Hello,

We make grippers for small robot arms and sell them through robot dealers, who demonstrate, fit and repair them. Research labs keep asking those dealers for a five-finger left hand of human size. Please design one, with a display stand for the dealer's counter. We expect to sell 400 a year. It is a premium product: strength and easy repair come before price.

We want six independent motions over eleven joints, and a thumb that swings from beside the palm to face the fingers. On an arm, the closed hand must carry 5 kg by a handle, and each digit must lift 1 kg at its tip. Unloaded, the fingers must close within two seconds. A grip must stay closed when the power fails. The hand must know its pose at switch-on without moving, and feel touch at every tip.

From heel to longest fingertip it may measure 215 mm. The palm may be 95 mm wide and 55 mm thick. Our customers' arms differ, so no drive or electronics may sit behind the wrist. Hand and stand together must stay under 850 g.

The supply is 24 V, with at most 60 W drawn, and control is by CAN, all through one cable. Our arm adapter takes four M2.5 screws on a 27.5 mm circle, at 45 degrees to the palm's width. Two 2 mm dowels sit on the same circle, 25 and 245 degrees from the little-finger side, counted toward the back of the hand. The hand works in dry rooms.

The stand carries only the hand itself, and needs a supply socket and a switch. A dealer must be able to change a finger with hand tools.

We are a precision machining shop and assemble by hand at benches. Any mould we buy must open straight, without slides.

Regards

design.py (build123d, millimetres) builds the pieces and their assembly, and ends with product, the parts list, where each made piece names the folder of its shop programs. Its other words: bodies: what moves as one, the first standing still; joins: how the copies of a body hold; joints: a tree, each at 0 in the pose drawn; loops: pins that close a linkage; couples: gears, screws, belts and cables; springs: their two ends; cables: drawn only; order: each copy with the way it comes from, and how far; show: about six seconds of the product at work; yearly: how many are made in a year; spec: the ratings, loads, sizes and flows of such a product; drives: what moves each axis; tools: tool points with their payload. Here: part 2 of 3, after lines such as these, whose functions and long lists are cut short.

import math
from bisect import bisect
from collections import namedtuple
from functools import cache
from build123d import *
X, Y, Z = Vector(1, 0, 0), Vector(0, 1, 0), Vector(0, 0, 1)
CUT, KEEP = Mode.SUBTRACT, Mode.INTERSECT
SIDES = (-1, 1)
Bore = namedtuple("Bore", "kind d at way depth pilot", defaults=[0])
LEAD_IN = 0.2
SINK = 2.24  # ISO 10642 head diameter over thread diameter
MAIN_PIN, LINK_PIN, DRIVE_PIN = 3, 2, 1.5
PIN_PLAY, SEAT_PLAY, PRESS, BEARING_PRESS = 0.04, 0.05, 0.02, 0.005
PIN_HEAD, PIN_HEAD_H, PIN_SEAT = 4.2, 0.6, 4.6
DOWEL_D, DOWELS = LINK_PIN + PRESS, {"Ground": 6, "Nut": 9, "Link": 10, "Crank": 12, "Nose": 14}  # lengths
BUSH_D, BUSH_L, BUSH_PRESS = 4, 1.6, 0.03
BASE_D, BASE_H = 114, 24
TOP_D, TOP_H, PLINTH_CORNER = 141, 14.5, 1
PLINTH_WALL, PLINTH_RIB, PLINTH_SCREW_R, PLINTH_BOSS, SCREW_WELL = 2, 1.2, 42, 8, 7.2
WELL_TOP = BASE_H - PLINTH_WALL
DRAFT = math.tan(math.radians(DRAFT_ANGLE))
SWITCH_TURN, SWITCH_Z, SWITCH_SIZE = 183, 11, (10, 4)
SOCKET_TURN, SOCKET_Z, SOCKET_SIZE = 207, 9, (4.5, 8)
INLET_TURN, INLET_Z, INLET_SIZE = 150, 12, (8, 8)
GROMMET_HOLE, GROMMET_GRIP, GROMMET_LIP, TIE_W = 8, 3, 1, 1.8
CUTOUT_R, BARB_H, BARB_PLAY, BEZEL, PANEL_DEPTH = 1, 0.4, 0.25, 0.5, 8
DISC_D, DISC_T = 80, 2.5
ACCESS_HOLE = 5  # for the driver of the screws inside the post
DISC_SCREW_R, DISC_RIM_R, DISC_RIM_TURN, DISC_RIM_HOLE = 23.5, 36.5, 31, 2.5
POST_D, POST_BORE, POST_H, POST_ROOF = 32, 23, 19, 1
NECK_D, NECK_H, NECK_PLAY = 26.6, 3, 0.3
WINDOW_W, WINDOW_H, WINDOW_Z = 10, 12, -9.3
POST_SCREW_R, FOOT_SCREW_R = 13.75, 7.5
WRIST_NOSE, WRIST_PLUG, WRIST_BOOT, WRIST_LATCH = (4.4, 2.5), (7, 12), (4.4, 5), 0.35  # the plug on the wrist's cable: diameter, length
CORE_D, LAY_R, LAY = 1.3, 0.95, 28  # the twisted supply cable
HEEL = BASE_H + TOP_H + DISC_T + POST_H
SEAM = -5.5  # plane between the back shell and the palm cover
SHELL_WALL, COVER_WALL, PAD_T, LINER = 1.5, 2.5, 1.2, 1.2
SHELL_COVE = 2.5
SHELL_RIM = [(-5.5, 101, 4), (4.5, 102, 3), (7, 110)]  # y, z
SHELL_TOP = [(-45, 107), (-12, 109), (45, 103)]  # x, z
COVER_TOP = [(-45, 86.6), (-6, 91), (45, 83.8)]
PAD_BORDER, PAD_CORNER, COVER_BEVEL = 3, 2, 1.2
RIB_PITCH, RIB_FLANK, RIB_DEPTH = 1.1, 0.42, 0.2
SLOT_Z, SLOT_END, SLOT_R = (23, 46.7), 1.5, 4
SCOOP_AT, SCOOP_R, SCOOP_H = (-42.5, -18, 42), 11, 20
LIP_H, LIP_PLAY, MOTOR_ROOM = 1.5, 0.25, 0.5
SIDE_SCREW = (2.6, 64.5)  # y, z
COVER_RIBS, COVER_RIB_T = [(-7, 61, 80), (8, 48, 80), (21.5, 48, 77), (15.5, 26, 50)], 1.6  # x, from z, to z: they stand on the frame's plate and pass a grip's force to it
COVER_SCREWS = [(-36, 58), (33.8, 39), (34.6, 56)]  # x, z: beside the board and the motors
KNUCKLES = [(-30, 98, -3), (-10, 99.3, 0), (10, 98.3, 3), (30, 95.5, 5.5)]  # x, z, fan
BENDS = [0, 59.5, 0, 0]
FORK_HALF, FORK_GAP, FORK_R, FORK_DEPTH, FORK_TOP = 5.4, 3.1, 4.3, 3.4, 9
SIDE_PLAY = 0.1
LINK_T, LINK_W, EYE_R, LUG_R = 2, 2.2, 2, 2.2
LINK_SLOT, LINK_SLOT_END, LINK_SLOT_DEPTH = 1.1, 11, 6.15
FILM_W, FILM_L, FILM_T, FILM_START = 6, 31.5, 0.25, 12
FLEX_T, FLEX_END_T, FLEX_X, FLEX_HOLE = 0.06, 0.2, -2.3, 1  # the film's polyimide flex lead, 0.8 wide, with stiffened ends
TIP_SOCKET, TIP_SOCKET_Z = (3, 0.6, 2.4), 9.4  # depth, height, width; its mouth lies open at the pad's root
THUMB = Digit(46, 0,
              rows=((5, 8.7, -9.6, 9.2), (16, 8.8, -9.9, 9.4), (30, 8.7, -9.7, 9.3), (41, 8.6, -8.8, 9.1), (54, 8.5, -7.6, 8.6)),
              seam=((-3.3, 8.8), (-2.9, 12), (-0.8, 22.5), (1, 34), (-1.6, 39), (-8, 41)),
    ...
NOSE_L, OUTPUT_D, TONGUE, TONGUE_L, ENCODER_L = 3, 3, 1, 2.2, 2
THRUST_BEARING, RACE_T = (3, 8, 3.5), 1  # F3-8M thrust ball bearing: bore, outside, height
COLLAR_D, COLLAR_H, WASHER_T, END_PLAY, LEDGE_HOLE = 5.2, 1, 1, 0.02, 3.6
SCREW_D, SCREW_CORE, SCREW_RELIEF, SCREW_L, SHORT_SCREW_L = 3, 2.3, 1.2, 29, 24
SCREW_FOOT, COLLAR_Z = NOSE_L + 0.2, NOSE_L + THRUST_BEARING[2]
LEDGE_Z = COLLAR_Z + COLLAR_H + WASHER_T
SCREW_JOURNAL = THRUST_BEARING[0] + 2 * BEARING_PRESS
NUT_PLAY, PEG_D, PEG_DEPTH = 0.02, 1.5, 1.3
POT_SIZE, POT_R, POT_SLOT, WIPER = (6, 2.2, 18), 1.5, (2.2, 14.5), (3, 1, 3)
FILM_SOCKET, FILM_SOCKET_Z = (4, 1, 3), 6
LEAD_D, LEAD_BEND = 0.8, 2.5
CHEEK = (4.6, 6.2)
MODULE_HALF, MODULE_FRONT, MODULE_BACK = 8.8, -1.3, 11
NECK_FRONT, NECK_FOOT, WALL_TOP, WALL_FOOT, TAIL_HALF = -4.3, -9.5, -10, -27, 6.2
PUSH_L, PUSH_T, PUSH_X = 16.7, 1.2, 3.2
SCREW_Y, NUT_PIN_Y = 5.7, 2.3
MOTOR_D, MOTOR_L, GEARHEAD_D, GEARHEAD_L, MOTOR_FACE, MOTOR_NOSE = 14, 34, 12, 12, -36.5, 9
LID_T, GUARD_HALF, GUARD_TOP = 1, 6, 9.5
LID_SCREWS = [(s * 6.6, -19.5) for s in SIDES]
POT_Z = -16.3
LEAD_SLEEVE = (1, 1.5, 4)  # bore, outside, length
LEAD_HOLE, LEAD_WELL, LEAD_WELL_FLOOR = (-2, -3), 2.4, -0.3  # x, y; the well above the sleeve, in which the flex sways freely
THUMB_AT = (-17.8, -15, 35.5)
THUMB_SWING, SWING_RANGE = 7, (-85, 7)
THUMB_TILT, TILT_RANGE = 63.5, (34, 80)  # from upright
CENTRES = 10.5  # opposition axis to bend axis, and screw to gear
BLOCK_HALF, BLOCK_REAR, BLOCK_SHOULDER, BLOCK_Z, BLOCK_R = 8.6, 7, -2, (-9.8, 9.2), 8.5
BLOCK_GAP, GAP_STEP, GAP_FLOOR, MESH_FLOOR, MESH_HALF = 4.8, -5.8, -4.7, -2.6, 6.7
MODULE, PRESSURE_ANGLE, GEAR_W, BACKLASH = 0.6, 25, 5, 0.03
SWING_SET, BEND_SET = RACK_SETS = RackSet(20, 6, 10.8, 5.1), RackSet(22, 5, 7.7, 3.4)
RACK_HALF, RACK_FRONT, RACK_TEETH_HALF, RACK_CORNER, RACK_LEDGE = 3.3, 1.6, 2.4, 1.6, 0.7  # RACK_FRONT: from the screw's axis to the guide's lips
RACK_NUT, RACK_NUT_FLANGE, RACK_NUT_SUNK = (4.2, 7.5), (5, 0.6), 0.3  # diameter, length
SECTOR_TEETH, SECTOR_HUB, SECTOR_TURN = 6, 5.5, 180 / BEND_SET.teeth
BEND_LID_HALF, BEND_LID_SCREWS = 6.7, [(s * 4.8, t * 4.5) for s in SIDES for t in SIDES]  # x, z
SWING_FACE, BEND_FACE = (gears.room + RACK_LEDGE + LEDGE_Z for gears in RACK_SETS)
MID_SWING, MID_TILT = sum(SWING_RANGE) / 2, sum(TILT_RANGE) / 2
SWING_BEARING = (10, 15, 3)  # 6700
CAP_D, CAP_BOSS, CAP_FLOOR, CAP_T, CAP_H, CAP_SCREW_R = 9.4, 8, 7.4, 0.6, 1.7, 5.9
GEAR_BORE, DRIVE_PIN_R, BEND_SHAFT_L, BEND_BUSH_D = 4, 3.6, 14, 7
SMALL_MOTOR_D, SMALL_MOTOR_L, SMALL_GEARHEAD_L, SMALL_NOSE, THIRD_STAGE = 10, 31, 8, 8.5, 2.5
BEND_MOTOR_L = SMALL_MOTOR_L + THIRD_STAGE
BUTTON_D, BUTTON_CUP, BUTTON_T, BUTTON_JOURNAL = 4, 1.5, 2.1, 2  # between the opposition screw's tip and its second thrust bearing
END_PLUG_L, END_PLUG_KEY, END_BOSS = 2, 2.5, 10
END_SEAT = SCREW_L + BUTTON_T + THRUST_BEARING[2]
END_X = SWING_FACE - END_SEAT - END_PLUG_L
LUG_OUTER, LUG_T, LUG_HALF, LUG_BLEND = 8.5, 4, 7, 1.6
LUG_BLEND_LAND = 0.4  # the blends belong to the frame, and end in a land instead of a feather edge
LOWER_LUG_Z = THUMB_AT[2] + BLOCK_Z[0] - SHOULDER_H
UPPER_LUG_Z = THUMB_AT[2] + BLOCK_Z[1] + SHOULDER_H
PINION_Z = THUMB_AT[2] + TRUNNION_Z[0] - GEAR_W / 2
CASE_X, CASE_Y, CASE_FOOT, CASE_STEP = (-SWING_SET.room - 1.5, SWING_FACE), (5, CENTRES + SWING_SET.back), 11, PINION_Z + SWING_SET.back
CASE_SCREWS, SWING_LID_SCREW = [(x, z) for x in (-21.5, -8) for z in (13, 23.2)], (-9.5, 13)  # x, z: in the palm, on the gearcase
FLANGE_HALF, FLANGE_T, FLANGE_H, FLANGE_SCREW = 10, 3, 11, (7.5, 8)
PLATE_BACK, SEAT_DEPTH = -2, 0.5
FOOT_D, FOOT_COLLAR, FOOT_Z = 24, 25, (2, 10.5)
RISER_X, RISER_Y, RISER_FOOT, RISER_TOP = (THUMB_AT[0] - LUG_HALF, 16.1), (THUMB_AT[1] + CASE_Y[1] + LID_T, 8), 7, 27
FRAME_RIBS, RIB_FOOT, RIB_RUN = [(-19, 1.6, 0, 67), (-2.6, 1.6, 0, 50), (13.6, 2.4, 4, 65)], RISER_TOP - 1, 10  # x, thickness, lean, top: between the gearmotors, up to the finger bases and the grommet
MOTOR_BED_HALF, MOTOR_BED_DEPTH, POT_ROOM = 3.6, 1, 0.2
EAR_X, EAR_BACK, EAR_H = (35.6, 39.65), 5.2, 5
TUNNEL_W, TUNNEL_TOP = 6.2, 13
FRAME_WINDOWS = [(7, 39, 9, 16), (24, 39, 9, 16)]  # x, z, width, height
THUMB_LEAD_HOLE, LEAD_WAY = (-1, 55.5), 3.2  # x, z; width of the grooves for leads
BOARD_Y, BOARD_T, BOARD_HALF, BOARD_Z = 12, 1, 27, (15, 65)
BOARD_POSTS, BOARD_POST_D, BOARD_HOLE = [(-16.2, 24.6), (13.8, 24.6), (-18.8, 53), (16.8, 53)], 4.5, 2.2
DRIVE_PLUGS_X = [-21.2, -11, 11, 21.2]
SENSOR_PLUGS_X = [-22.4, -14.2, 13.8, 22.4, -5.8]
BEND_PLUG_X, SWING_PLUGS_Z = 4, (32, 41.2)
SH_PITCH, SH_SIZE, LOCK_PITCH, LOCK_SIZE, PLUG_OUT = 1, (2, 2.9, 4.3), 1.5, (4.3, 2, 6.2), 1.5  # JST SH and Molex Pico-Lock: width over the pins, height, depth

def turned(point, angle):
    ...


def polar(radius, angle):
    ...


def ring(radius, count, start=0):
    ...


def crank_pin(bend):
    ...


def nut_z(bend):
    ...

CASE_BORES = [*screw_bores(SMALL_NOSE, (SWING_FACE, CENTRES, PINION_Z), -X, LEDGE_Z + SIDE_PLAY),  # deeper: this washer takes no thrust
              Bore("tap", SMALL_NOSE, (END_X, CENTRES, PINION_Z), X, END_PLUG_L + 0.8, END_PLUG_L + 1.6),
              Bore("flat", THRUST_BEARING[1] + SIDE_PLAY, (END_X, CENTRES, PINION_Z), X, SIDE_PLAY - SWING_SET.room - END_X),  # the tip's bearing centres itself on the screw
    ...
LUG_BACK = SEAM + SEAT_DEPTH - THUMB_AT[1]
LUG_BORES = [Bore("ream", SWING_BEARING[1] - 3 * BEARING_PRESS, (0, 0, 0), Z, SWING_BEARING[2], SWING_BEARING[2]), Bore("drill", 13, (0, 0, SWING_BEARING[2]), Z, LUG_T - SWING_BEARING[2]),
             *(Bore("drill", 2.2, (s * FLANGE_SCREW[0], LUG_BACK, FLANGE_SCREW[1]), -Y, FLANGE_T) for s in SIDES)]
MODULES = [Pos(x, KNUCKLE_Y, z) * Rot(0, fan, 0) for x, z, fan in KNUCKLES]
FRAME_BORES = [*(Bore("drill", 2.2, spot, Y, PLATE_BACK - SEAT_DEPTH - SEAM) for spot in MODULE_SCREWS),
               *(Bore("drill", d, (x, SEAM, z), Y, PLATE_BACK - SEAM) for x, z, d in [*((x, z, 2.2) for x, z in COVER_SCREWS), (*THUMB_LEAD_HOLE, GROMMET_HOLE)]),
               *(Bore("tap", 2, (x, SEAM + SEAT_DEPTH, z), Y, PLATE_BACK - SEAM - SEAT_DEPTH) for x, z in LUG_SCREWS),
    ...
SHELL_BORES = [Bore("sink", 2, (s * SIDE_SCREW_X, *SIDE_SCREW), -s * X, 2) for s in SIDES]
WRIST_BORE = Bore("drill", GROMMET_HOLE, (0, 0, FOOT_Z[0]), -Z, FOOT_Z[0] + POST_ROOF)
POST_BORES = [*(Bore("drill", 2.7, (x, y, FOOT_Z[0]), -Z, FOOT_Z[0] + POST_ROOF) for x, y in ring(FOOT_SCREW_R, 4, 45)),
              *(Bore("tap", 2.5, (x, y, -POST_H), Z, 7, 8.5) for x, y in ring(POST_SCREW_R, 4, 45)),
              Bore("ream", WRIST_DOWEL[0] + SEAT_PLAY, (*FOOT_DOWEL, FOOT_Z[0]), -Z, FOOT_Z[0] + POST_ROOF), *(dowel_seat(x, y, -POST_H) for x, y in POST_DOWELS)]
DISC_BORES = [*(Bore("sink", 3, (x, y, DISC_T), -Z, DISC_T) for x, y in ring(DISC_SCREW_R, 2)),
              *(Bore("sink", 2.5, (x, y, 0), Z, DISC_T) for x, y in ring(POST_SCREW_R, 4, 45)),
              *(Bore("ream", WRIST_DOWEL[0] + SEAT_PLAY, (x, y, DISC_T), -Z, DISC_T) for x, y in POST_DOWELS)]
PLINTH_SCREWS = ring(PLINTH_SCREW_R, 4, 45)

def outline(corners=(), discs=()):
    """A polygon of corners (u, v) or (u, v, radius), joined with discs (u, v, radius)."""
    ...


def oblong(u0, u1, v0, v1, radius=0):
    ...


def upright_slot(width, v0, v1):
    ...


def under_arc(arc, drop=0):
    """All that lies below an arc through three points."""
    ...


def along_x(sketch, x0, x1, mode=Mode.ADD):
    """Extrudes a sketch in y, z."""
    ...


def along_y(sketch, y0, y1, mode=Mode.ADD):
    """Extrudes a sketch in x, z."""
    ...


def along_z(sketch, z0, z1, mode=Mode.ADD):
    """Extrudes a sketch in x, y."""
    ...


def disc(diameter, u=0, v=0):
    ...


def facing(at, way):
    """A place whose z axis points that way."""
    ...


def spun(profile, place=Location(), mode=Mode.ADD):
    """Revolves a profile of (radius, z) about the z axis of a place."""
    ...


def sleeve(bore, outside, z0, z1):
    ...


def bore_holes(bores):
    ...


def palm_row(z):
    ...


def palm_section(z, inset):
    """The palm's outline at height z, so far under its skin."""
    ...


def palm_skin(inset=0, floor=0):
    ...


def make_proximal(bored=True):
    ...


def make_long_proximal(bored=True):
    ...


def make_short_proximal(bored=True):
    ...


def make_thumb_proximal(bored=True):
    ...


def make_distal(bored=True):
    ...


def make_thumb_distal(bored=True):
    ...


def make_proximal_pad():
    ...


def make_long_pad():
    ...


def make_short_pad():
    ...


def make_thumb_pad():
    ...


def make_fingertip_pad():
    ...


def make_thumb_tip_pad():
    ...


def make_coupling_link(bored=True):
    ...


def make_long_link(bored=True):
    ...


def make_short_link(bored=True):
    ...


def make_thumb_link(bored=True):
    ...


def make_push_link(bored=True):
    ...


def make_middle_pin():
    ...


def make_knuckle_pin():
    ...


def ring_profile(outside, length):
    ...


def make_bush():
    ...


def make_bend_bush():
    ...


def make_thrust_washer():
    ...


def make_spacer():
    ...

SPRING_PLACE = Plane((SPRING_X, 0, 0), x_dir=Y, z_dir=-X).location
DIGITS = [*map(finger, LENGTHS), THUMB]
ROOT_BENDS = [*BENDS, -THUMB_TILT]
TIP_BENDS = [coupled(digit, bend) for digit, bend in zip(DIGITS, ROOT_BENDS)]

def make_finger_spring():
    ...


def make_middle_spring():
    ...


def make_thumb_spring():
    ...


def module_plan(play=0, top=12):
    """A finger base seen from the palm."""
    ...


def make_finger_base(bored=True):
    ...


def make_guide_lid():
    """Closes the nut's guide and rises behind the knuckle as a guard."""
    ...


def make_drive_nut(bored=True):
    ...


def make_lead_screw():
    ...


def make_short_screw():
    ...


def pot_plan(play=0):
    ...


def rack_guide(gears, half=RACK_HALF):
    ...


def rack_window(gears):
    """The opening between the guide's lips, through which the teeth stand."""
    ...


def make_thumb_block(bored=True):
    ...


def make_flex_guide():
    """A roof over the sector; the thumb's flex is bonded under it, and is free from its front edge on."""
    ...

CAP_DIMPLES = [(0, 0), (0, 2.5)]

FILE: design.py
GREASE_POCKET = (5.6, 0.3)  # diameter, depth
CAP_BORES = [Bore("flat", 1, (x, y, CAP_H), -Z, 0.5) for x, y in CAP_DIMPLES]
CAP_PROFILE = [(CAP_BOSS / 2 - 0.3, CAP_H), (CAP_BOSS / 2, CAP_H - 0.3), (CAP_BOSS / 2, CAP_T), (CAP_D / 2, CAP_T), (CAP_D / 2, 0)]


def make_bearing_cap():
    with BuildPart() as part:
        spun([(0, CAP_H), *CAP_PROFILE, (0, 0)])
        along_z(disc(GREASE_POCKET[0]), 0, GREASE_POCKET[1], CUT)
        bore_holes(CAP_BORES)
    return part.part


GEAR_SEAT = Bore("ream", GEAR_BORE, (0, 0, GEAR_W / 2), -Z, GEAR_W)
GEAR_PINS = ring(DRIVE_PIN_R, 2, 90)
GEAR_BORES = [Bore("drill", DRIVE_PIN, (x, y, GEAR_W / 2), -Z, GEAR_W) for x, y in GEAR_PINS]
TOOTH_PITCH, DEDENDUM = math.pi * MODULE, 1.25 * MODULE


def pitch_radius(gears):
    return MODULE * gears.teeth / 2


def tooth_gaps(gears):
    """The gaps between involute teeth; a tooth lies on the x axis."""
    pitch = pitch_radius(gears)
    base, radii = pitch * math.cos(math.radians(PRESSURE_ANGLE)), (pitch - DEDENDUM, pitch, pitch + MODULE + LEAD_IN)
    unwound = lambda r: math.tan(math.acos(min(base / r, 1))) - math.acos(min(base / r, 1))
    half = lambda r: math.degrees(math.pi / 2 / gears.teeth + BACKLASH / 2 / pitch - unwound(pitch) + unwound(r))
    flanks = [[polar(r, s * half(r)) for r in radii] for s in SIDES]
    with BuildSketch() as gap:
        with BuildLine():
            for flank in flanks:
                ThreePointArc(*flank)
            for end in (0, -1):
                Line(*(flank[end] for flank in flanks))
        make_face()
    with BuildSketch() as gaps:
        with PolarLocations(0, gears.teeth, 180 / gears.teeth):
            add(gap.sketch)
    return gaps.sketch


def spur_gear(gears, plan):
    """At the middle of its range the pinion meets its rack at -x, and the sector half a tooth further round."""
    with BuildPart() as part:
        along_z(plan, -GEAR_W / 2, GEAR_W / 2)
        along_z(tooth_gaps(gears), -GEAR_W / 2, GEAR_W / 2, CUT)
        bore_holes([GEAR_SEAT, *GEAR_BORES])
    return part.part


def make_swing_pinion():
    return spur_gear(SWING_SET, disc(2 * (pitch_radius(SWING_SET) + MODULE)))


def sector_plan():
    """Its teeth stay inside the block; only the smooth hub faces out."""
    pitch, half = pitch_radius(BEND_SET), 180 * SECTOR_TEETH / BEND_SET.teeth
    lean = math.degrees(math.acos(SECTOR_HUB / (pitch - DEDENDUM)))
    flank = [turned((SECTOR_HUB, along), 180 - half - lean) for along in (0, pitch + MODULE)]
    with BuildSketch() as sketch:
        add(outline([(0, 0), *flank, *((x, -y) for x, y in flank[::-1])], [(0, 0, SECTOR_HUB)]), rotation=SECTOR_TURN)
        Circle(pitch + MODULE, mode=KEEP)
    return sketch.sketch


def sector_blank():
    with BuildPart() as part:
        along_z(sector_plan(), -GEAR_W / 2, GEAR_W / 2)
    return part.part


def make_bend_sector():
    return spur_gear(BEND_SET, sector_plan())


def rack_length(gears):
    return gears.rack_teeth * TOOTH_PITCH


def rack_line(gears):
    return CENTRES - pitch_radius(gears)


def rack_bores(gears):
    """The seats of the nut's flange and of the nut, and the hole for the wiper's peg."""
    end, recess = rack_length(gears) / 2, RACK_NUT_SUNK + RACK_NUT_FLANGE[1]
    return [Bore("flat", RACK_NUT_FLANGE[0] + SIDE_PLAY, (0, 0, end), -Z, recess), Bore("drill", RACK_NUT[0], (0, 0, end - recess), -Z, 2 * end - recess),
            Bore("drill", PEG_D, (-gears.back, 0, 0), X, gears.back - SCREW_D / 2)]


def rack_blank(gears, stock=0):
    """stock: left for grinding on the back and on the wings' faces."""
    half, end = RACK_HALF - SEAT_PLAY, rack_length(gears) / 2
    with BuildPart() as part:
        along_x(oblong(-half, half, -end, end, RACK_CORNER), NUT_PLAY - gears.back - stock, RACK_FRONT - NUT_PLAY + stock)
        along_x(oblong(-RACK_TEETH_HALF, RACK_TEETH_HALF, -end, end, RACK_CORNER), 0, rack_line(gears) + MODULE)
    return part.part


def rack(gears):
    """A T-section with teeth toward +x. Its wings slide under the guide's lips and its back on the lid, which together take the tooth force's tipping moment off the screw."""
    line, slope = rack_line(gears), math.tan(math.radians(PRESSURE_ANGLE))
    flank = [(line + rise, TOOTH_PITCH / 4 + rise * slope) for rise in (-DEDENDUM, MODULE)]
    gap = outline([*((x, -z) for x, z in flank), *flank[::-1]])
    with BuildPart() as part:
        add(rack_blank(gears))
        with BuildSketch(Plane.XZ):
            with GridLocations(0, TOOTH_PITCH, 1, gears.rack_teeth + 1):
                add(gap)
        extrude(amount=RACK_HALF, both=True, mode=CUT)
        bore_holes(rack_bores(gears))
    return part.part


def make_swing_rack():
    return rack(SWING_SET)


def make_bend_rack():
    return rack(BEND_SET)


RACK_NUT_R = (RACK_NUT[0] + BUSH_PRESS) / 2
RACK_NUT_PROFILE = [(RACK_NUT_R - 0.3, RACK_NUT[1]), (RACK_NUT_R, RACK_NUT[1] - 0.3), (RACK_NUT_R, RACK_NUT_FLANGE[1]), (RACK_NUT_FLANGE[0] / 2, RACK_NUT_FLANGE[1]), (RACK_NUT_FLANGE[0] / 2, 0)]
RACK_NUT_THREAD = Bore("tap", SCREW_D, (0, 0, RACK_NUT[1]), -Z, RACK_NUT[1])
BUTTON_SEAT = Bore("flat", SCREW_D + SEAT_PLAY, (0, 0, -BUTTON_CUP), Z, BUTTON_CUP)


def make_rack_nut():
    """Pressed into its rack up to the flange, which takes the thrust of a grip; the fit alone holds over 700 N the other way."""
    with BuildPart() as part:
        spun([(0, RACK_NUT[1]), *RACK_NUT_PROFILE, (0, 0)])
        bore_holes([RACK_NUT_THREAD])
    return part.part


def make_thrust_button():
    """Its cup sits on the screw's tip; it is slim enough for the rack to run over it."""
    r, journal, end = BUTTON_D / 2, SCREW_JOURNAL / 2, BUTTON_T + BUTTON_JOURNAL
    with BuildPart() as part:
        spun([(0, -BUTTON_CUP), (r, -BUTTON_CUP), (r, BUTTON_T), (journal, BUTTON_T), (journal, end - LEAD_IN), (journal - LEAD_IN, end), (0, end)])
        bore_holes([BUTTON_SEAT])
    return part.part


def make_end_plug():
    """Backs the thrust bearing at the opposition screw's tip, and sets the screw's end play."""
    with BuildPart() as part:
        spun([(0, END_PLUG_L), *ring_profile(SMALL_NOSE, END_PLUG_L), (0, 0)])
        with BuildSketch():
            RegularPolygon(END_PLUG_KEY / 2, 6, major_radius=False)  # for an ISO 2936 hexagon key
        extrude(amount=END_PLUG_L, mode=CUT)
    return part.part


def rack_lid(gears, plan, slot_place, holes):
    """Closes a rack's guide and carries its potentiometer. holes: u, v, diameter."""
    with BuildPart() as part:
        with BuildSketch():
            add(plan)
            with Locations(slot_place):
                SlotCenterToCenter(2 * gears.room - rack_length(gears), POT_SLOT[0], mode=CUT)
            for u, v, d in holes:
                add(disc(d, u, v), mode=CUT)
        extrude(amount=LID_T)
    return part.part


def make_swing_lid():
    """The gearcase's four screws clamp it against the frame."""
    x0, x1 = CASE_X
    plan = outline([(x0, CASE_FOOT, 1), (x1, CASE_FOOT, 1), (x1, LOWER_LUG_Z, 1), (-LUG_HALF, LOWER_LUG_Z, 0.5), (-LUG_HALF, CASE_STEP, 0.5), (x0, CASE_STEP, 1)])
    return rack_lid(SWING_SET, plan, Pos(0, PINION_Z), [*((x - THUMB_AT[0], z, 2.2) for x, z in CASE_SCREWS), (*SWING_LID_SCREW, 1.8)])


def make_bend_lid():
    end = BEND_SET.room - 2 * SIDE_PLAY
    return rack_lid(BEND_SET, oblong(-BEND_LID_HALF, BEND_LID_HALF, -end, end, 2), Rot(0, 0, 90), [(x, z, 1.8) for x, z in BEND_LID_SCREWS])


def lug_plan(back):
    return outline([(-LUG_HALF, back), (-LUG_OUTER + 0.1, 1.3), (LUG_OUTER - 0.1, 1.3), (LUG_HALF, back)], [(0, 0, LUG_OUTER)])


def make_thumb_gearcase(bored=True):
    """The thumb's lower bearing lug, with the opposition rack's guide under it; z as in the palm."""
    lying = Pos(0, PINION_Z) * Rot(0, 0, 90)
    with BuildPart() as part:
        along_z(oblong(*CASE_X, *CASE_Y), CASE_FOOT, LOWER_LUG_Z)
        along_x(oblong(0, 20, CASE_STEP, 30), CASE_X[0], -LUG_HALF, CUT)
        along_x(disc(END_BOSS, CENTRES, PINION_Z), END_X, CASE_X[0])
        along_z(lug_plan(SEAM - THUMB_AT[1]), LOWER_LUG_Z - LUG_T, LOWER_LUG_Z)
        along_z(disc(2 * (pitch_radius(SWING_SET) + MODULE) + 0.8), CASE_FOOT, LOWER_LUG_Z - LUG_T, CUT)
        along_y(lying * rack_window(SWING_SET), 0, CENTRES - RACK_FRONT, CUT)
        along_y(lying * rack_guide(SWING_SET), CENTRES - RACK_FRONT, CASE_Y[1], CUT)
        bore_holes(CASE_BORES if bored else [])
    return part.part


def make_thumb_lug(bored=True):
    with BuildPart() as part:
        along_z(lug_plan(LUG_BACK), 0, LUG_T)
        along_y(oblong(-FLANGE_HALF, FLANGE_HALF, 0, FLANGE_H, 2), LUG_BACK - FLANGE_T, LUG_BACK)
        bore_holes(LUG_BORES if bored else [])
    return part.part


# ---- Palm
def make_palm_frame(bored=True):
    top = [(p.X, p.Z) for module in MODULES[::-1] for p in ((module * Pos(s * MODULE_HALF, 0, NECK_FOOT - 1.5)).position for s in (1, -1))]
    ear = (SIDE_SCREW[1] - EAR_H / 2, SIDE_SCREW[1] + EAR_H / 2)
    ledge = LOWER_LUG_Z + SEAT_PLAY
    with BuildPart() as part:
        along_y(outline([(THUMB_AT[0] - LUG_OUTER, ledge), (33, ledge, 3), (37, 42, 5), (37, ear[0] - 2), (EAR_X[1], ear[0]), (EAR_X[1], ear[1]), (36, ear[1] + 3), *top,
                         (-37.4, ear[1] + 2), (-EAR_X[1], ear[1]), (-EAR_X[1], 55, 3), (-32, 48, 2), (THUMB_AT[0] - LUG_OUTER, 48, 2)]), SEAM, PLATE_BACK)
        along_y(outline([(RISER_X[1], RISER_FOOT, 2), (RISER_X[1], RISER_TOP), (RISER_X[0], RISER_TOP), (RISER_X[0], RISER_FOOT, 2)]), *RISER_Y)
        along_y(oblong(*RISER_X, ledge, RISER_TOP), SEAM, RISER_Y[1])
        along_z(disc(FOOT_D - PIN_PLAY), *FOOT_Z)
        along_z(disc(FOOT_COLLAR), NECK_H + 0.2, FOOT_Z[1])
        for x, thickness, lean, end in FRAME_RIBS:
            rib = outline([(PLATE_BACK, 0), (RISER_Y[1], 0), (RISER_Y[1], end - RIB_RUN - RIB_FOOT), (PLATE_BACK, end - RIB_FOOT)])
            extrude(Pos(x, 0, RIB_FOOT) * Rot(0, lean, 0) * (Plane.YZ * rib), thickness)
        for x, z in BOARD_POSTS:
            along_y(disc(BOARD_POST_D, x, z), PLATE_BACK if z > RISER_TOP else RISER_Y[1], BOARD_Y)
        for s in SIDES:
            along_x(oblong(SEAM, EAR_BACK, *ear), s * EAR_X[0], s * EAR_X[1])
        under_lug = UPPER_LUG_Z - SEAT_PLAY  # the plate blends into both of the thumb's lugs
        blends = oblong(SEAM - LUG_BLEND, SEAM, ledge, under_lug) - oblong(SEAM - 3 * LUG_BLEND, SEAM, ledge + LUG_BLEND_LAND, under_lug - LUG_BLEND_LAND, LUG_BLEND)
        along_x(blends, THUMB_AT[0] - LUG_OUTER, THUMB_AT[0] + LUG_OUTER)
        along_y(Pos(THUMB_AT[0], PINION_Z) * Rot(0, 0, 90) * pot_plan(POT_ROOM), RISER_Y[0], RISER_Y[0] + POT_SIZE[1] + POT_ROOM, CUT)
        for x, z, fan in KNUCKLES:
            place = Pos(x, z) * Rot(0, 0, -fan)
            along_y(place * (module_plan(SEAT_PLAY) + oblong(-TAIL_HALF - SEAT_PLAY, TAIL_HALF + SEAT_PLAY, MOTOR_FACE - 2, WALL_FOOT, 1.6)), PLATE_BACK - SEAT_DEPTH, PLATE_BACK, CUT)
            along_y(place * Pos(LEAD_HOLE[0], 0) * upright_slot(LEAD_WAY, MOTOR_FACE - 5, 0), SEAM + 1, PLATE_BACK, CUT)
            along_y(place * oblong(-MOTOR_BED_HALF, MOTOR_BED_HALF, MOTOR_FACE - MOTOR_L - 0.3, MOTOR_FACE - GEARHEAD_L + 0.3, 1.6), PLATE_BACK - MOTOR_BED_DEPTH, PLATE_BACK, CUT)
        for module in MODULES[1:3]:  # the leads of the two gearmotors that end over the riser
            end = (module * Pos(0, SCREW_Y, MOTOR_FACE - MOTOR_L)).position
            along_y(Pos(end.X, 0) * upright_slot(LEAD_WAY, end.Z - LEAD_BEND - LEAD_D, end.Z + LEAD_WAY), end.Y - LEAD_D, RISER_Y[1], CUT)
        half = FLANGE_HALF + SEAT_PLAY
        along_y(oblong(THUMB_AT[0] - half, THUMB_AT[0] + half, UPPER_LUG_Z - SEAT_PLAY, UPPER_LUG_Z + FLANGE_H + SEAT_PLAY, 2), SEAM, SEAM + SEAT_DEPTH, CUT)
        for x, z, w, h in FRAME_WINDOWS:
            along_y(oblong(x - w / 2, x + w / 2, z - h / 2, z + h / 2, 3.2), SEAM, PLATE_BACK, CUT)
        along_y(disc(GROMMET_HOLE + 2.6, *THUMB_LEAD_HOLE), SEAM, SEAM + SEAT_DEPTH, CUT)
        along_z(upright_slot(TUNNEL_W, -TUNNEL_W / 2, 20), 0, TUNNEL_TOP, CUT)
        along_z(disc(GROMMET_HOLE + 2 * GROMMET_LIP + 0.4), 0, FOOT_Z[0] + GROMMET_LIP + 0.2, CUT)
        bore_holes(FRAME_BORES if bored else [])
    return part.part


def make_back_shell(bored=True):
    land = EAR_X[1] + SEAT_PLAY  # flat inside, where the side screws draw it onto the frame's ears
    with BuildPart() as room:
        add(palm_skin(SHELL_WALL, SHELL_WALL))
        fillet(room.faces().sort_by(Axis.Z)[0].edges(), SHELL_COVE)
        along_y(oblong(-land, land, -5, 120), -40, 30, KEEP)
    with BuildPart() as part:
        add(palm_skin())
        add(room.part, mode=CUT)
        along_x(outline([(SEAM, -5), *SHELL_RIM, (25, SHELL_RIM[-1][1]), (25, -5)]), -50, 50, KEEP)
        along_y(under_arc(SHELL_TOP), -30, 30, KEEP)
        along_z(upright_slot(NECK_D + NECK_PLAY, -40, (NECK_D + NECK_PLAY) / 2), -1, 5, CUT)
        bore_holes(SHELL_BORES if bored else [])
    return part.part


def thumb_slot(grow=0):
    return oblong(-60, SLOT_END + grow, SLOT_Z[0] - grow, SLOT_Z[1] + grow, SLOT_R + grow)


def scoop(grow=0):
    """The hollow above the slot that the swung-out thumb lies in."""
    with BuildPart() as part:
        with BuildSketch(Plane.XZ):
            Ellipse(SCOOP_R + grow, SCOOP_H + grow)
            add(oblong(-30, 0, SLOT_Z[1] - SCOOP_AT[2] - 1, 40), mode=KEEP)
        revolve(axis=Axis.Z)
    return Pos(SCOOP_AT) * part.part


def palm_pad_plan(grow=0):
    border = PAD_BORDER - grow
    edge = [(palm_row(z)[1] - border * (1 + 4 / z), z) for z in (7, 11, 16, 28, 48, 66, 95)]
    edge = [(17, border), (23, border + 0.9), *edge]
    with BuildSketch() as sketch:
        with BuildLine():
            for s in SIDES:
                Spline(*((s * x, z) for x, z in edge))
            for x, z in (edge[0], edge[-1]):
                Line((-x, z), (x, z))
        make_face()
        add(under_arc(COVER_TOP, border), mode=KEEP)
        fillet(sketch.vertices().sort_by(Axis.Y)[-2:], PAD_CORNER + grow)
        add(thumb_slot(-grow), mode=CUT)
        with Locations((-39, SCOOP_AT[2])):
            Ellipse(8.6 - grow, 18.5 - grow, mode=CUT)
    return sketch.sketch


def make_palm_cover():
    x, y, z = THUMB_AT
    with BuildPart() as room:
        add(palm_skin(COVER_WALL, COVER_WALL - 0.7))
        along_y(under_arc(COVER_TOP, LINER), -40, 5, KEEP)
        along_y(thumb_slot(LINER), -40, SEAM, CUT)
        add(scoop(LINER), mode=CUT)
        for u, v in COVER_SCREWS:
            along_y(disc(6, u, v), -40, SEAM, CUT)
        for u, v0, v1 in COVER_RIBS:
            along_y(Pos(u, 0) * upright_slot(COVER_RIB_T, v0, v1), -40, SEAM, CUT)
    with BuildPart() as recess:
        along_y(palm_pad_plan(0.1), -40, SEAM - 1)
        add(palm_skin(PAD_T, 1), mode=CUT)
    with BuildPart() as lip:
        add(palm_skin(SHELL_WALL + LIP_PLAY, SHELL_WALL))
        along_y(oblong(-50, 50, 6, 40), SEAM - 1, SEAM + LIP_H, KEEP)
    with BuildPart() as part:
        add(palm_skin())
        along_y(under_arc(COVER_TOP), -40, SEAM, KEEP)
        chamfer(part.faces().sort_by(Axis.Z)[-1].edges().sort_by(Axis.Y)[0], COVER_BEVEL)
        add(lip.part)
        add(room.part, mode=CUT)
        add(recess.part, mode=CUT)
        add(scoop(), mode=CUT)
        along_y(thumb_slot(), -40, SEAM - 1, CUT)
        along_y(oblong(-60, x + BLOCK_HALF + 3, *SLOT_Z), -40, 0, CUT)
        along_z(Pos(THUMB_LEAD_HOLE[0] - 2, 0) * upright_slot(LEAD_WAY, SEAM - LEAD_WAY - 0.5, 0), SLOT_Z[1] - SLOT_R, SLOT_Z[1] + 3, CUT)
        along_z(Pos(x, y) * upright_slot(2 * LUG_OUTER + 0.6, -LUG_OUTER - 0.3, 30), SLOT_Z[0] - 3, SLOT_Z[1] + 3, CUT)
        end, front, lug = x + END_X - 0.3, y + CASE_Y[0] - 0.3, x - LUG_OUTER - 0.3  # the slot's floor hoods the gearcase's end
        along_z(oblong(end - LINER, lug, front - LINER, y + CASE_Y[1]), SLOT_Z[0] - LINER, CASE_STEP + 0.3 + LINER)
        along_z(oblong(end, lug, front, 5), SLOT_Z[0] - 3, CASE_STEP + 0.3, CUT)
        along_z(oblong(lug, 5, front, 0), SLOT_Z[0] - 3, LOWER_LUG_Z + 0.3, CUT)
        along_x(Pos(0, PINION_Z) * Rot(0, 0, -90) * upright_slot(END_BOSS + 0.6, y + CENTRES - END_BOSS / 2 - 0.3, END_BOSS), end, x, CUT)
        along_z(oblong(x - FLANGE_HALF - 0.3, x + FLANGE_HALF + 0.3, y + LUG_BACK - FLANGE_T - 0.3, 0), UPPER_LUG_Z - 0.3, SLOT_Z[1] + 3, CUT)
        along_z(disc(SMALL_MOTOR_D + 2 * MOTOR_ROOM, x, y), z + BEND_FACE, z + BEND_FACE + BEND_MOTOR_L + MOTOR_ROOM, CUT)
        along_z(disc(NECK_D + NECK_PLAY), -1, 5, CUT)
        bore_holes([Bore("flat", 3, (u, SEAM, v), -Y, 3.6) for u, v in COVER_SCREWS])
    return part.part


@cache
def palm_pad_blank():
    """The ribbed skin inside the pad's outline, back to the seam."""
    count = round((COVER_TOP[1][1] - PAD_BORDER) / RIB_PITCH)
    rib = [(0, 0), (RIB_FLANK, -RIB_DEPTH), (RIB_PITCH - RIB_FLANK, -RIB_DEPTH)]
    with BuildPart() as part:
        add(Solid.make_loft([palm_section(2.2 + k * RIB_PITCH + z, inset) for k in range(count) for z, inset in rib], ruled=True), clean=False)
        along_y(palm_pad_plan(), -40, SEAM, KEEP)
    return part.part


def make_palm_pad():
    with BuildPart() as part:
        add(palm_pad_blank(), clean=False)
        add(palm_skin(PAD_T, 1), mode=CUT, clean=False)
    return part.part


def make_main_board():
    with BuildPart() as part:
        with BuildSketch():
            add(oblong(-BOARD_HALF, BOARD_HALF, *BOARD_Z))
            with Locations(*((-x, z) for x, z in BOARD_POSTS)):
                Circle(BOARD_HOLE / 2, mode=CUT)
        extrude(amount=BOARD_T)
    return part.part


# ---- Wrist and stand
POST_OUTSIDE = [(POST_D / 2 - 0.3, -POST_H), (POST_D / 2, 0.3 - POST_H), (POST_D / 2, -0.4), (POST_D / 2 - 0.3, -0.1), (NECK_D / 2, -0.1), (NECK_D / 2, NECK_H)]

def make_wrist_post():
    bore, foot = POST_BORE / 2, FOOT_D / 2
    with BuildPart() as part:
        spun([(bore, -POST_H), *POST_OUTSIDE, (foot, NECK_H), (foot, FOOT_Z[0]), (0, FOOT_Z[0]), (0, -POST_ROOF), (bore, -POST_ROOF)])
        window = upright_slot(WINDOW_W, WINDOW_Z - WINDOW_H / 2, WINDOW_Z + WINDOW_H / 2)
        along_x(window, -20, 20, CUT)
        along_y(window, -20, 20, CUT)
        bore_holes([WRIST_BORE, *POST_BORES])
    return part.part


def make_disc(bored=True):
    with BuildPart() as part:
        with BuildSketch():
            Circle(DISC_D / 2)
            with PolarLocations(DISC_RIM_R, 4, DISC_RIM_TURN):
                Circle(DISC_RIM_HOLE / 2, mode=CUT)
            with PolarLocations(FOOT_SCREW_R, 4, 45):
                Circle(ACCESS_HOLE / 2, mode=CUT)
        extrude(amount=DISC_T)
        bore_holes(DISC_BORES if bored else [])
    return part.part


def drafted(diameter, z0, z1, corner=0):
    """The profile of a post that narrows by the draft from z0 to z1."""
    return [(0, z0), (diameter / 2, z0), (diameter / 2 - DRAFT * abs(z1 - z0), z1, corner), (0, z1)]


def plinth_top_blank():
    with BuildPart() as part:
        spun(drafted(TOP_D, 0, TOP_H, PLINTH_CORNER))
    return part.part


def make_plinth_top():
    seat, under = (BASE_D - PLINTH_WALL) / 2, TOP_H - PLINTH_WALL
    tip, root = PLINTH_RIB / 2, PLINTH_RIB / 2 + DRAFT * under
    with BuildPart() as part:
        add(plinth_top_blank())
        spun(drafted(TOP_D - 2 * PLINTH_WALL, 0, under, PLINTH_WALL / 4), mode=CUT)
        spun([(seat - tip, 0), (seat + tip, 0), (seat + root, under), (seat - root, under)])
        for x, y in PLINTH_SCREWS:
            spun(drafted(PLINTH_BOSS, under, 0), Pos(x, y))
            bore_holes([Bore("flat", 4, (x, y, 0), Z, 5)])
            spun(drafted(3.6, 5, under), Pos(x, y), CUT)
        for x, y in ring(DISC_SCREW_R, 2):
            spun(drafted(PLINTH_BOSS, under, under - 3), Pos(x, y))
            bore_holes([Bore("flat", 4, (x, y, TOP_H), -Z, TOP_H)])
        along_z(disc(POST_BORE), under, TOP_H, CUT)
    return part.part


def on_wall(turn, z):
    """A place on the plinth's wall: z outward, y up."""
    return Rot(0, 0, turn) * Plane.YZ.offset(BASE_D / 2 - DRAFT * (BASE_H - z - 5)).location * Pos(0, z)


INLET, SWITCH, SOCKET = on_wall(INLET_TURN, INLET_Z), on_wall(SWITCH_TURN, SWITCH_Z), on_wall(SOCKET_TURN, SOCKET_Z)


def plinth_base_blank():
    with BuildPart() as part:
        spun(drafted(BASE_D, BASE_H, 0, PLINTH_CORNER))
        for x, y in PLINTH_SCREWS:
            spun(drafted(SCREW_WELL, 0, WELL_TOP), Pos(x, y), CUT)
    return part.part


def make_plinth_base(bored=True):
    with BuildPart() as part:
        add(plinth_base_blank())
        with BuildPart(mode=CUT):
            spun(drafted(BASE_D - 2 * PLINTH_WALL, BASE_H, PLINTH_WALL, PLINTH_WALL / 4))
            for x, y in PLINTH_SCREWS:
                spun(drafted(SCREW_WELL + 3, 0, BASE_H), Pos(x, y), CUT)
        bore_holes([Bore("drill", 3.4, (x, y, WELL_TOP), Z, PLINTH_WALL) for x, y in PLINTH_SCREWS])
        if bored:
            for place, (w, h) in ((SWITCH, SWITCH_SIZE), (SOCKET, SOCKET_SIZE), (INLET, INLET_SIZE)):
                extrude(place * oblong(-w / 2, w / 2, -h / 2, h / 2, CUTOUT_R), 4, both=True, mode=CUT)
    return part.part


# ---- Bought parts
def make_touch_film():
    """Its tab carries the tip socket."""
    with BuildPart() as part:
        along_y(oblong(-FILM_W / 2, FILM_W / 2, 0, FILM_L, 2.5), -FILM_T, 0)
        along_y(oblong(FLEX_X - TIP_SOCKET[2] / 2, FLEX_X + TIP_SOCKET[2] / 2, TIP_SOCKET_Z - FILM_START, FILM_W / 2), -FILM_T, 0)
    return part.part


def round_part(profile):
    with BuildPart() as part:
        spun(profile)
    return part.part


def make_dowel(d, length):
    r, end = d / 2, d / 10
    return round_part([(0, 0), (r - end, 0), (r, end), (r, length - end), (r - end, length), (0, length)])


def make_sleeve(bore, outside, length):
    return round_part(sleeve(bore, outside, 0, length))


def make_shaft_washer():
    """The thrust bearing's turning washer, with the cage of balls under it."""
    bore, outside, height = THRUST_BEARING
    with BuildPart() as part:
        spun(sleeve(bore, outside - 0.2, height - RACE_T, height))
        spun(sleeve(bore + 0.6, outside - 0.6, RACE_T, height - RACE_T))
    return part.part


def make_housing_washer():
    bore, outside, _ = THRUST_BEARING
    return make_sleeve(bore + 0.2, outside, RACE_T)


def make_insert(d, length):
    return round_part(sleeve(d, d + 1, -length, 0))


def make_inner_ring(bore, outside, width):
    return make_sleeve(bore, bore + 0.32 * (outside - bore), width)


def make_outer_ring(bore, outside, width):
    shield, race = bore / 2 + 0.16 * (outside - bore) + 0.02, outside / 2 - 0.16 * (outside - bore)
    return round_part([(shield, 0.3), (race, 0.3), (race, 0), (outside / 2, 0), (outside / 2, width), (race, width), (race, width - 0.3), (shield, width - 0.3)])


def make_screw(head, d, length):
    """head: pan, cap, sunk or wafer."""
    r, end = d / 2, 0.12 * d
    crown = {"pan": [(r, 0), (d, 0), (d, 0.36 * d), (0.6 * d, 0.8 * d)], "cap": [(r, 0), (0.75 * d + 0.4, 0), (0.75 * d + 0.4, d)], "sunk": [(r, r - SINK * r), (SINK * r, 0)],
             "wafer": [(r, 0), (PIN_HEAD / 2, 0), (PIN_HEAD / 2, PIN_HEAD_H)]}[head]
    top = crown[-1][1]
    with BuildPart() as part:
        spun([(0, -length), (r - end, -length), (r, end - length), *crown, (0, top)])
        with BuildSketch(Plane.XY.offset(top)):
            if head in ("pan", "wafer"):
                Rectangle(d, 0.22 * d)
                Rectangle(0.22 * d, d)
            else:
                RegularPolygon(0.4 * d, 6)
        extrude(amount=-d * (0.28 if head == "wafer" else 0.45), mode=CUT)
    return part.part


def gearmotor(d, length, gearhead_d, gearhead, nose):
    """Planetary gearhead, coreless motor and encoder cap behind a threaded nose; the face at z = 0, the body toward -z.
    The lead leaves on the axis, so the nose may seat at any angle."""
    r, front, bore, cap = d / 2, gearhead_d / 2, OUTPUT_D / 2 + 0.02, ENCODER_L - length
    joints = [(r, cap - 0.2), (r - 0.2, cap), (r, cap + 0.2), (r, -gearhead - 0.2), (front - 0.2, -gearhead), (front, 0.2 - gearhead)]
    return round_part([(0, -length), (r - 0.4, -length), (r, 0.4 - length), *joints, (front, 0), (nose / 2, 0), (nose / 2, NOSE_L), (bore, NOSE_L), (bore, -4), (0, -4)])


def make_finger_gearmotor():
    return gearmotor(MOTOR_D, MOTOR_L, GEARHEAD_D, GEARHEAD_L, MOTOR_NOSE)


def make_swing_gearmotor():
    return gearmotor(SMALL_MOTOR_D, SMALL_MOTOR_L, SMALL_MOTOR_D, SMALL_GEARHEAD_L, SMALL_NOSE)


def make_bend_gearmotor():
    return gearmotor(SMALL_MOTOR_D, BEND_MOTOR_L, SMALL_MOTOR_D, SMALL_GEARHEAD_L + THIRD_STAGE, SMALL_NOSE)


def make_output():
    """Its tongue floats in the screw's slot and passes torque only."""
    with BuildPart() as part:
        along_z(disc(OUTPUT_D), -3.95, SCREW_FOOT + TONGUE_L - 0.2)
        for s in SIDES:
            along_x(oblong(-2, 2, NOSE_L, 10), s * (TONGUE - PIN_PLAY) / 2, s * 2, CUT)
    return part.part


def make_potentiometer():
    """It stands on y = 0, and its wiper runs along z."""
    half, end = WIPER[0] / 2 + SEAT_PLAY, POT_SIZE[2] / 2 - 1
    with BuildPart() as part:
        along_y(pot_plan(), 0, POT_SIZE[1])
        along_y(oblong(-half, half, -end, end), 0, WIPER[1] + 2 * SEAT_PLAY, CUT)
    return part.part


def make_wiper():
    w, t, length = WIPER
    with BuildPart() as part:
        along_y(oblong(-w / 2, w / 2, -length / 2, length / 2), SEAT_PLAY, SEAT_PLAY + t)
        along_y(disc(PEG_D - PIN_PLAY), SIDE_PLAY - LID_T - PEG_DEPTH, SEAT_PLAY)
    return part.part


def flex_socket(depth, height, width):
    """The flex slides in from +x."""
    with BuildPart() as part:
        along_y(oblong(-depth / 2, depth / 2, -width / 2, width / 2), 0, height)
        along_y(oblong(depth / 2 - 2, depth, -0.5, 0.5), (height - FLEX_END_T) / 2, (height + FLEX_END_T) / 2, CUT)
    return part.part


def make_film_socket():
    return flex_socket(*FILM_SOCKET)


def make_tip_socket():
    return flex_socket(*TIP_SOCKET)


def latched_nose(play):
    """The wrist plug's nose with its latch, from the socket's mouth upward."""
    r, length = WRIST_NOSE[0] / 2 + play, WRIST_NOSE[1] + play
    return [(r, 0), (r, 1 - play), (r + WRIST_LATCH, 1 - play), (r, 2), (r, length), (0, length)]


def make_wrist_socket():
    """Its square body keeps the key upright."""
    with BuildPart() as part:
        panel_part(INLET_SIZE)
        spun([(0, 0), *latched_nose(END_PLAY)], Pos(0, 0, BEZEL) * OVER, CUT)
    return part.part


def make_wrist_plug():
    (d, length), (boot, tail) = WRIST_PLUG, WRIST_BOOT
    return round_part([(0, -length - tail), (boot / 2, -length - tail), (d / 2 - 0.5, -length), (d / 2, -length), (d / 2, 0), *latched_nose(0)])


def make_connector(pins, pitch=SH_PITCH, size=SH_SIZE):
    """A side-entry socket with its keyed plug in it; the mouth at y = 0."""
    half, (_, height, depth) = ((pins - 1) * pitch + size[0] + 1) / 2, size
    with BuildPart() as part:
        along_z(oblong(-half, half, 0, depth), 0, height)
        along_z(oblong(0.5 - half, half - 0.5, -PLUG_OUT, 0), 0.4, height - 0.4)
        along_z(oblong(-0.6, 0.6, -PLUG_OUT, 0), 0.4, height)
    return part.part


def panel_part(size):
    """A snap-in body: bezel in front of the plinth's wall, two barbs behind it."""
    (u, v), catch = (side / 2 - SEAT_PLAY for side in size), -PLINTH_WALL - BARB_PLAY
    along_z(oblong(-u, u, -v, v, CUTOUT_R), -PANEL_DEPTH, 0)
    along_z(oblong(-u - BEZEL, u + BEZEL, -v - BEZEL, v + BEZEL), 0, BEZEL)
    for s in SIDES:
        along_x(outline([(s * v, catch), (s * (v + SEAT_PLAY + BARB_H), catch), (s * v, catch - 2)]), CUTOUT_R - u, u - CUTOUT_R)


def make_switch():
    with BuildPart() as part:
        panel_part(SWITCH_SIZE)
        along_z(oblong(0, 3, -1.3, 1.3), BEZEL, 3)
    return part.part


def make_socket():
    with BuildPart() as part:
        panel_part(SOCKET_SIZE)
        along_z(outline([(-1.5, -3.2), (1.5, -2.4), (1.5, 2.4), (-1.5, 3.2)]), -4, 1, CUT)
        for k in range(4):
            along_z(disc(0.6, 0, 1.25 * (k - 1.5)), -4, -0.5)
    return part.part


def make_lead_sleeve():
    bore, outside, length = LEAD_SLEEVE
    return make_sleeve(bore, outside + 4 * PRESS, length)


def make_grommet():
    r, lip, top = GROMMET_HOLE / 2, GROMMET_HOLE / 2 + GROMMET_LIP, GROMMET_GRIP + GROMMET_LIP
    return round_part([(1.75, -GROMMET_LIP), (lip, -GROMMET_LIP), (lip, 0), (r, 0), (r, GROMMET_GRIP), (lip, GROMMET_GRIP), (lip, top), (1.75, top)])


def make_cable_tie():
    """Drawn tight round the supply's four cores, its tail cut off."""
    r = LAY_R + CORE_D / 2
    with BuildPart() as part:
        spun(sleeve(2 * r, 2 * r + 1.8, 0, TIE_W))
        along_z(oblong(-1.7, 1.7, r + 0.2, r + 3.2), 0, TIE_W + 0.8)
    return part.part


# ---- Places
SIDEWAYS, OVER = Plane.YZ.location, Rot(180, 0, 0)
HAND = Pos(0, 0, HEEL)
SEATS = [HAND * module for module in MODULES]
THUMB_AXIS = HAND * Pos(*THUMB_AT[:2])
BLOCK = HAND * Pos(THUMB_AT) * Rot(0, 0, THUMB_SWING)
ROOTS = [*SEATS, BLOCK * Pos(0, -CENTRES, 0) * Rot(0, 0, 180)]
PROXIMALS = [root * Rot(bend, 0, 0) for root, bend in zip(ROOTS, ROOT_BENDS)]
JOINTS = [place * Pos(0, digit.joint_y, digit.length) for place, digit in zip(PROXIMALS, DIGITS)]
DISTALS = [joint * Rot(bend, 0, 0) for joint, bend in zip(JOINTS, TIP_BENDS)]
GROUNDS = [root * Pos(0, *digit.ground) for root, digit in zip(ROOTS, DIGITS)]
LUGS = [place * Pos(0, *digit.lug) for place, digit in zip(DISTALS, DIGITS)]
CRANKS = [seat * Pos(0, *crank_pin(bend)) for seat, bend in zip(SEATS, BENDS)]
NUTS = [seat * Pos(0, 0, nut_z(bend)) for seat, bend in zip(SEATS, BENDS)]
NUT_PINS = [nut * Pos(0, NUT_PIN_Y, 0) for nut in NUTS]
BOARD = HAND * Plane((0, BOARD_Y, 0), x_dir=-X, z_dir=Y).location
DISC = Pos(0, 0, BASE_H + TOP_H)
WRIST, PLUG = HAND * Pos(0, 0, -POST_ROOF), INLET * Pos(0, 0, BEZEL) * OVER
# reference on the board: x, y, turn of each connector's mouth
PLUGS = {"J1": (0, BOARD_Z[0], 0), **{f"J{2 + k}": (-x, BOARD_Z[0], 0) for k, x in enumerate(DRIVE_PLUGS_X)}, "J6": (-BOARD_HALF, SWING_PLUGS_Z[0], -90),
         **{f"J{7 + k}": (-x, BOARD_Z[1], 180) for k, x in enumerate([BEND_PLUG_X, *SENSOR_PLUGS_X])}, "J13": (-BOARD_HALF, SWING_PLUGS_Z[1], -90)}
SOCKETS = [BOARD * Pos(x, y, BOARD_T) * Rot(0, 0, turn) for x, y, turn in PLUGS.values()]


def spot(place, *point):
    return (place * Pos(*point)).position


def way(place, *direction):
    return (spot(place, *direction) - place.position).normalized()


def crosswise(place, length):
    """For a pin of this length, centred on a place and along its x axis."""
    return place * Pos(-length / 2, 0, 0) * SIDEWAYS


def link_place(start, end, x):
    """For a flat link between two pins, its upper face at x."""
    across = way(start, X)
    return Plane(start.position + across * x, x_dir=end.position - start.position, z_dir=-across).location


GEARS = [BLOCK * Pos(0, 0, PINION_Z - THUMB_AT[2]) * Rot(0, 0, -90 - MID_SWING), PROXIMALS[4] * SIDEWAYS * Rot(0, 0, MID_TILT - SECTOR_TURN)]
GUIDES = [THUMB_AXIS * Plane((0, CENTRES, PINION_Z), x_dir=-Y, z_dir=X).location, BLOCK * Rot(0, 0, -90)]  # x toward the gear, z toward the gearmotor
RACKS = [guide * Pos(0, 0, pitch_radius(gears) * math.radians(turn)) for guide, gears, turn in zip(GUIDES, RACK_SETS, (MID_SWING - THUMB_SWING, THUMB_TILT - MID_TILT))]
SPINDLES = [*(seat * Pos(0, SCREW_Y, MOTOR_FACE) for seat in SEATS), *(guide * Pos(0, 0, face) * OVER for guide, face in zip(GUIDES, (SWING_FACE, BEND_FACE)))]
ON_LID, ON_GUIDES = Pos(0, MODULE_BACK + LID_T, 0), [Pos(-gears.back - LID_T, 0, 0) * Rot(0, 0, 90) for gears in RACK_SETS]
POTS = [*(seat * Pos(0, 0, POT_Z) * ON_LID * Rot(0, 180, 0) for seat in SEATS), *(guide * side for guide, side in zip(GUIDES, ON_GUIDES))]
WIPERS = [*(nut * ON_LID for nut in NUTS), *(place * side for place, side in zip(RACKS, ON_GUIDES))]
FILM_POTS = [0, 1, 2, 3, 5]  # the potentiometer that carries each digit's film socket
FILM_SOCKETS = [POTS[k] * Pos(0, POT_SIZE[1], FILM_SOCKET_Z) for k in FILM_POTS]
TIP_SOCKETS = [place * Plane((FLEX_X, digit.tip_core[0] - FILM_T, TIP_SOCKET_Z + TIP_SOCKET[0] / 2), x_dir=-Z, z_dir=-X).location for place, digit in zip(DISTALS, DIGITS)]
THRUST_BEARINGS = [*(spindle * Pos(0, 0, NOSE_L) for spindle in SPINDLES), SPINDLES[4] * Pos(0, 0, END_SEAT) * OVER]
LID_SCREW_PLACES = [*(seat * facing((x, MODULE_BACK + LID_T, z), Y) for seat in SEATS for x, z in LID_SCREWS), *(BLOCK * facing((x, BEND_SET.back + LID_T, z), Y) for x, z in BEND_LID_SCREWS),
                    THUMB_AXIS * facing((SWING_LID_SCREW[0], CASE_Y[1] + LID_T, SWING_LID_SCREW[1]), Y)]
SWING_BEARINGS = [THUMB_AXIS * Pos(0, 0, z) for z in (LOWER_LUG_Z - SWING_BEARING[2], UPPER_LUG_Z)]
CAPS = [BLOCK * Plane((s * CAP_FLOOR, -CENTRES, 0), x_dir=s * Y, z_dir=s * X).location for s in SIDES]


def copies(piece, places, shift=Location()):
    return [place * shift * piece for place in places]


def dowels(kind, places):
    return copies(make_dowel(DOWEL_D, DOWELS[kind]), [crosswise(place, DOWELS[kind]) for place in places])


if __name__ == "__main__":
    assembly = Compound(children=[
        HAND * make_palm_frame(),  # Palm frame-1
        HAND * make_back_shell(),  # Back shell-1
        HAND * make_palm_cover(),  # Palm cover-1
        HAND * make_palm_pad(),  # Palm pad-1
        HAND * make_wrist_post(),  # Wrist post-1
        DISC * make_disc(),  # Disc-1
        Pos(0, 0, BASE_H) * make_plinth_top(),  # Plinth top-1
        Location() * make_plinth_base(),  # Plinth base-1
        BOARD * make_main_board(),  # Main board-1
        *copies(make_finger_base(), SEATS),  # Finger base
        *copies(make_guide_lid(), SEATS, Plane.XZ.offset(-MODULE_BACK - LID_T).location),  # Guide lid
        *copies(make_lead_screw(), SPINDLES[:5]),  # Lead screw
        SPINDLES[5] * make_short_screw(),  # Short screw-1
        *copies(make_drive_nut(), NUTS),  # Drive nut
        *copies(make_push_link(), [link_place(pin, crank, x) for pin, crank in zip(NUT_PINS, CRANKS) for x in (-PUSH_X, PUSH_X + PUSH_T)]),  # Push link
        *copies(make_proximal(), PROXIMALS[0:3:2]),  # Proximal
        PROXIMALS[1] * make_long_proximal(),  # Long proximal-1
        PROXIMALS[3] * make_short_proximal(),  # Short proximal-1
        PROXIMALS[4] * make_thumb_proximal(),  # Thumb proximal-1
        *copies(make_proximal_pad(), PROXIMALS[0:3:2]),  # Proximal pad
        PROXIMALS[1] * make_long_pad(),  # Long pad-1
        PROXIMALS[3] * make_short_pad(),  # Short pad-1
        PROXIMALS[4] * make_thumb_pad(),  # Thumb pad-1
        *copies(make_distal(), DISTALS[:4]),  # Distal
        DISTALS[4] * make_thumb_distal(),  # Thumb distal-1
        *copies(make_fingertip_pad(), DISTALS[:4]),  # Fingertip pad
        DISTALS[4] * make_thumb_tip_pad(),  # Thumb tip pad-1
        *copies(make_coupling_link(), [link_place(GROUNDS[k], LUGS[k], LINK_T / 2) for k in (0, 2)]),  # Coupling link
        link_place(GROUNDS[1], LUGS[1], LINK_T / 2) * make_long_link(),  # Long link-1
        link_place(GROUNDS[3], LUGS[3], LINK_T / 2) * make_short_link(),  # Short link-1
        link_place(GROUNDS[4], LUGS[4], LINK_T / 2) * make_thumb_link(),  # Thumb link-1
        *copies(make_middle_pin(), [crosswise(joint, DIGITS[0].grip) for joint in JOINTS[:4]]),  # Middle pin
        *copies(make_knuckle_pin(), [crosswise(place, THUMB.grip) for place in (*SEATS, JOINTS[4] * Rot(0, 0, 180))]),  # Knuckle pin
        *copies(make_finger_spring(), [DISTALS[k] for k in (0, 2, 3)], SPRING_PLACE),  # Finger spring
        DISTALS[1] * SPRING_PLACE * make_middle_spring(),  # Middle spring-1
        DISTALS[4] * SPRING_PLACE * make_thumb_spring(),  # Thumb spring-1
        THUMB_AXIS * make_thumb_gearcase(),  # Thumb gearcase-1
        THUMB_AXIS * Pos(0, 0, UPPER_LUG_Z) * make_thumb_lug(),  # Thumb lug-1
        BLOCK * make_thumb_block(),  # Thumb block-1
        *copies(make_bearing_cap(), CAPS),  # Bearing cap
        GEARS[0] * make_swing_pinion(),  # Swing pinion-1
        GEARS[1] * make_bend_sector(),  # Bend sector-1
        RACKS[0] * make_swing_rack(),  # Swing rack-1
        RACKS[1] * make_bend_rack(),  # Bend rack-1
        *copies(make_rack_nut(), [place * Pos(0, 0, rack_length(gears) / 2 - RACK_NUT_SUNK) for place, gears in zip(RACKS, RACK_SETS)], OVER),  # Rack nut
        THUMB_AXIS * Plane.XZ.offset(-CASE_Y[1] - LID_T).location * make_swing_lid(),  # Swing lid-1
        BLOCK * Plane.XZ.offset(-BEND_SET.back - LID_T).location * make_bend_lid(),  # Bend lid-1
        SPINDLES[4] * Pos(0, 0, SCREW_L) * make_thrust_button(),  # Thrust button-1
        SPINDLES[4] * Pos(0, 0, END_SEAT) * make_end_plug(),  # End plug-1
        BLOCK * make_flex_guide(),  # Flex guide-1
        *copies(make_bush(), [place * Pos(x, 0, 0) for places, end in ((DISTALS, FORK_HALF), (PROXIMALS[:4], CHEEK[1])) for place in places for x in (-end, end - BUSH_L)], SIDEWAYS),  # Bush
        *copies(make_bend_bush(), CAPS, OVER),  # Bend bush
        *copies(make_thrust_washer(), SPINDLES, Pos(0, 0, LEDGE_Z) * OVER),  # Thrust washer
        *copies(make_spacer(), [GROUNDS[4] * Pos(x, 0, 0) for x in (-BLOCK_GAP, LINK_SLOT)], SIDEWAYS),  # Spacer
        crosswise(PROXIMALS[4], BEND_SHAFT_L) * make_dowel(GEAR_BORE, BEND_SHAFT_L),  # Bend shaft-1
        *copies(make_finger_gearmotor(), SPINDLES[:4]),  # Finger gearmotor
        *copies(make_output(), SPINDLES[:4]),  # Finger gearmotor shaft
        SPINDLES[4] * make_swing_gearmotor(),  # Swing gearmotor-1
        SPINDLES[4] * make_output(),  # Swing gearmotor shaft-1
        SPINDLES[5] * make_bend_gearmotor(),  # Bend gearmotor-1
        SPINDLES[5] * make_output(),  # Bend gearmotor shaft-1
        *copies(make_shaft_washer(), THRUST_BEARINGS),  # Screw bearing inner
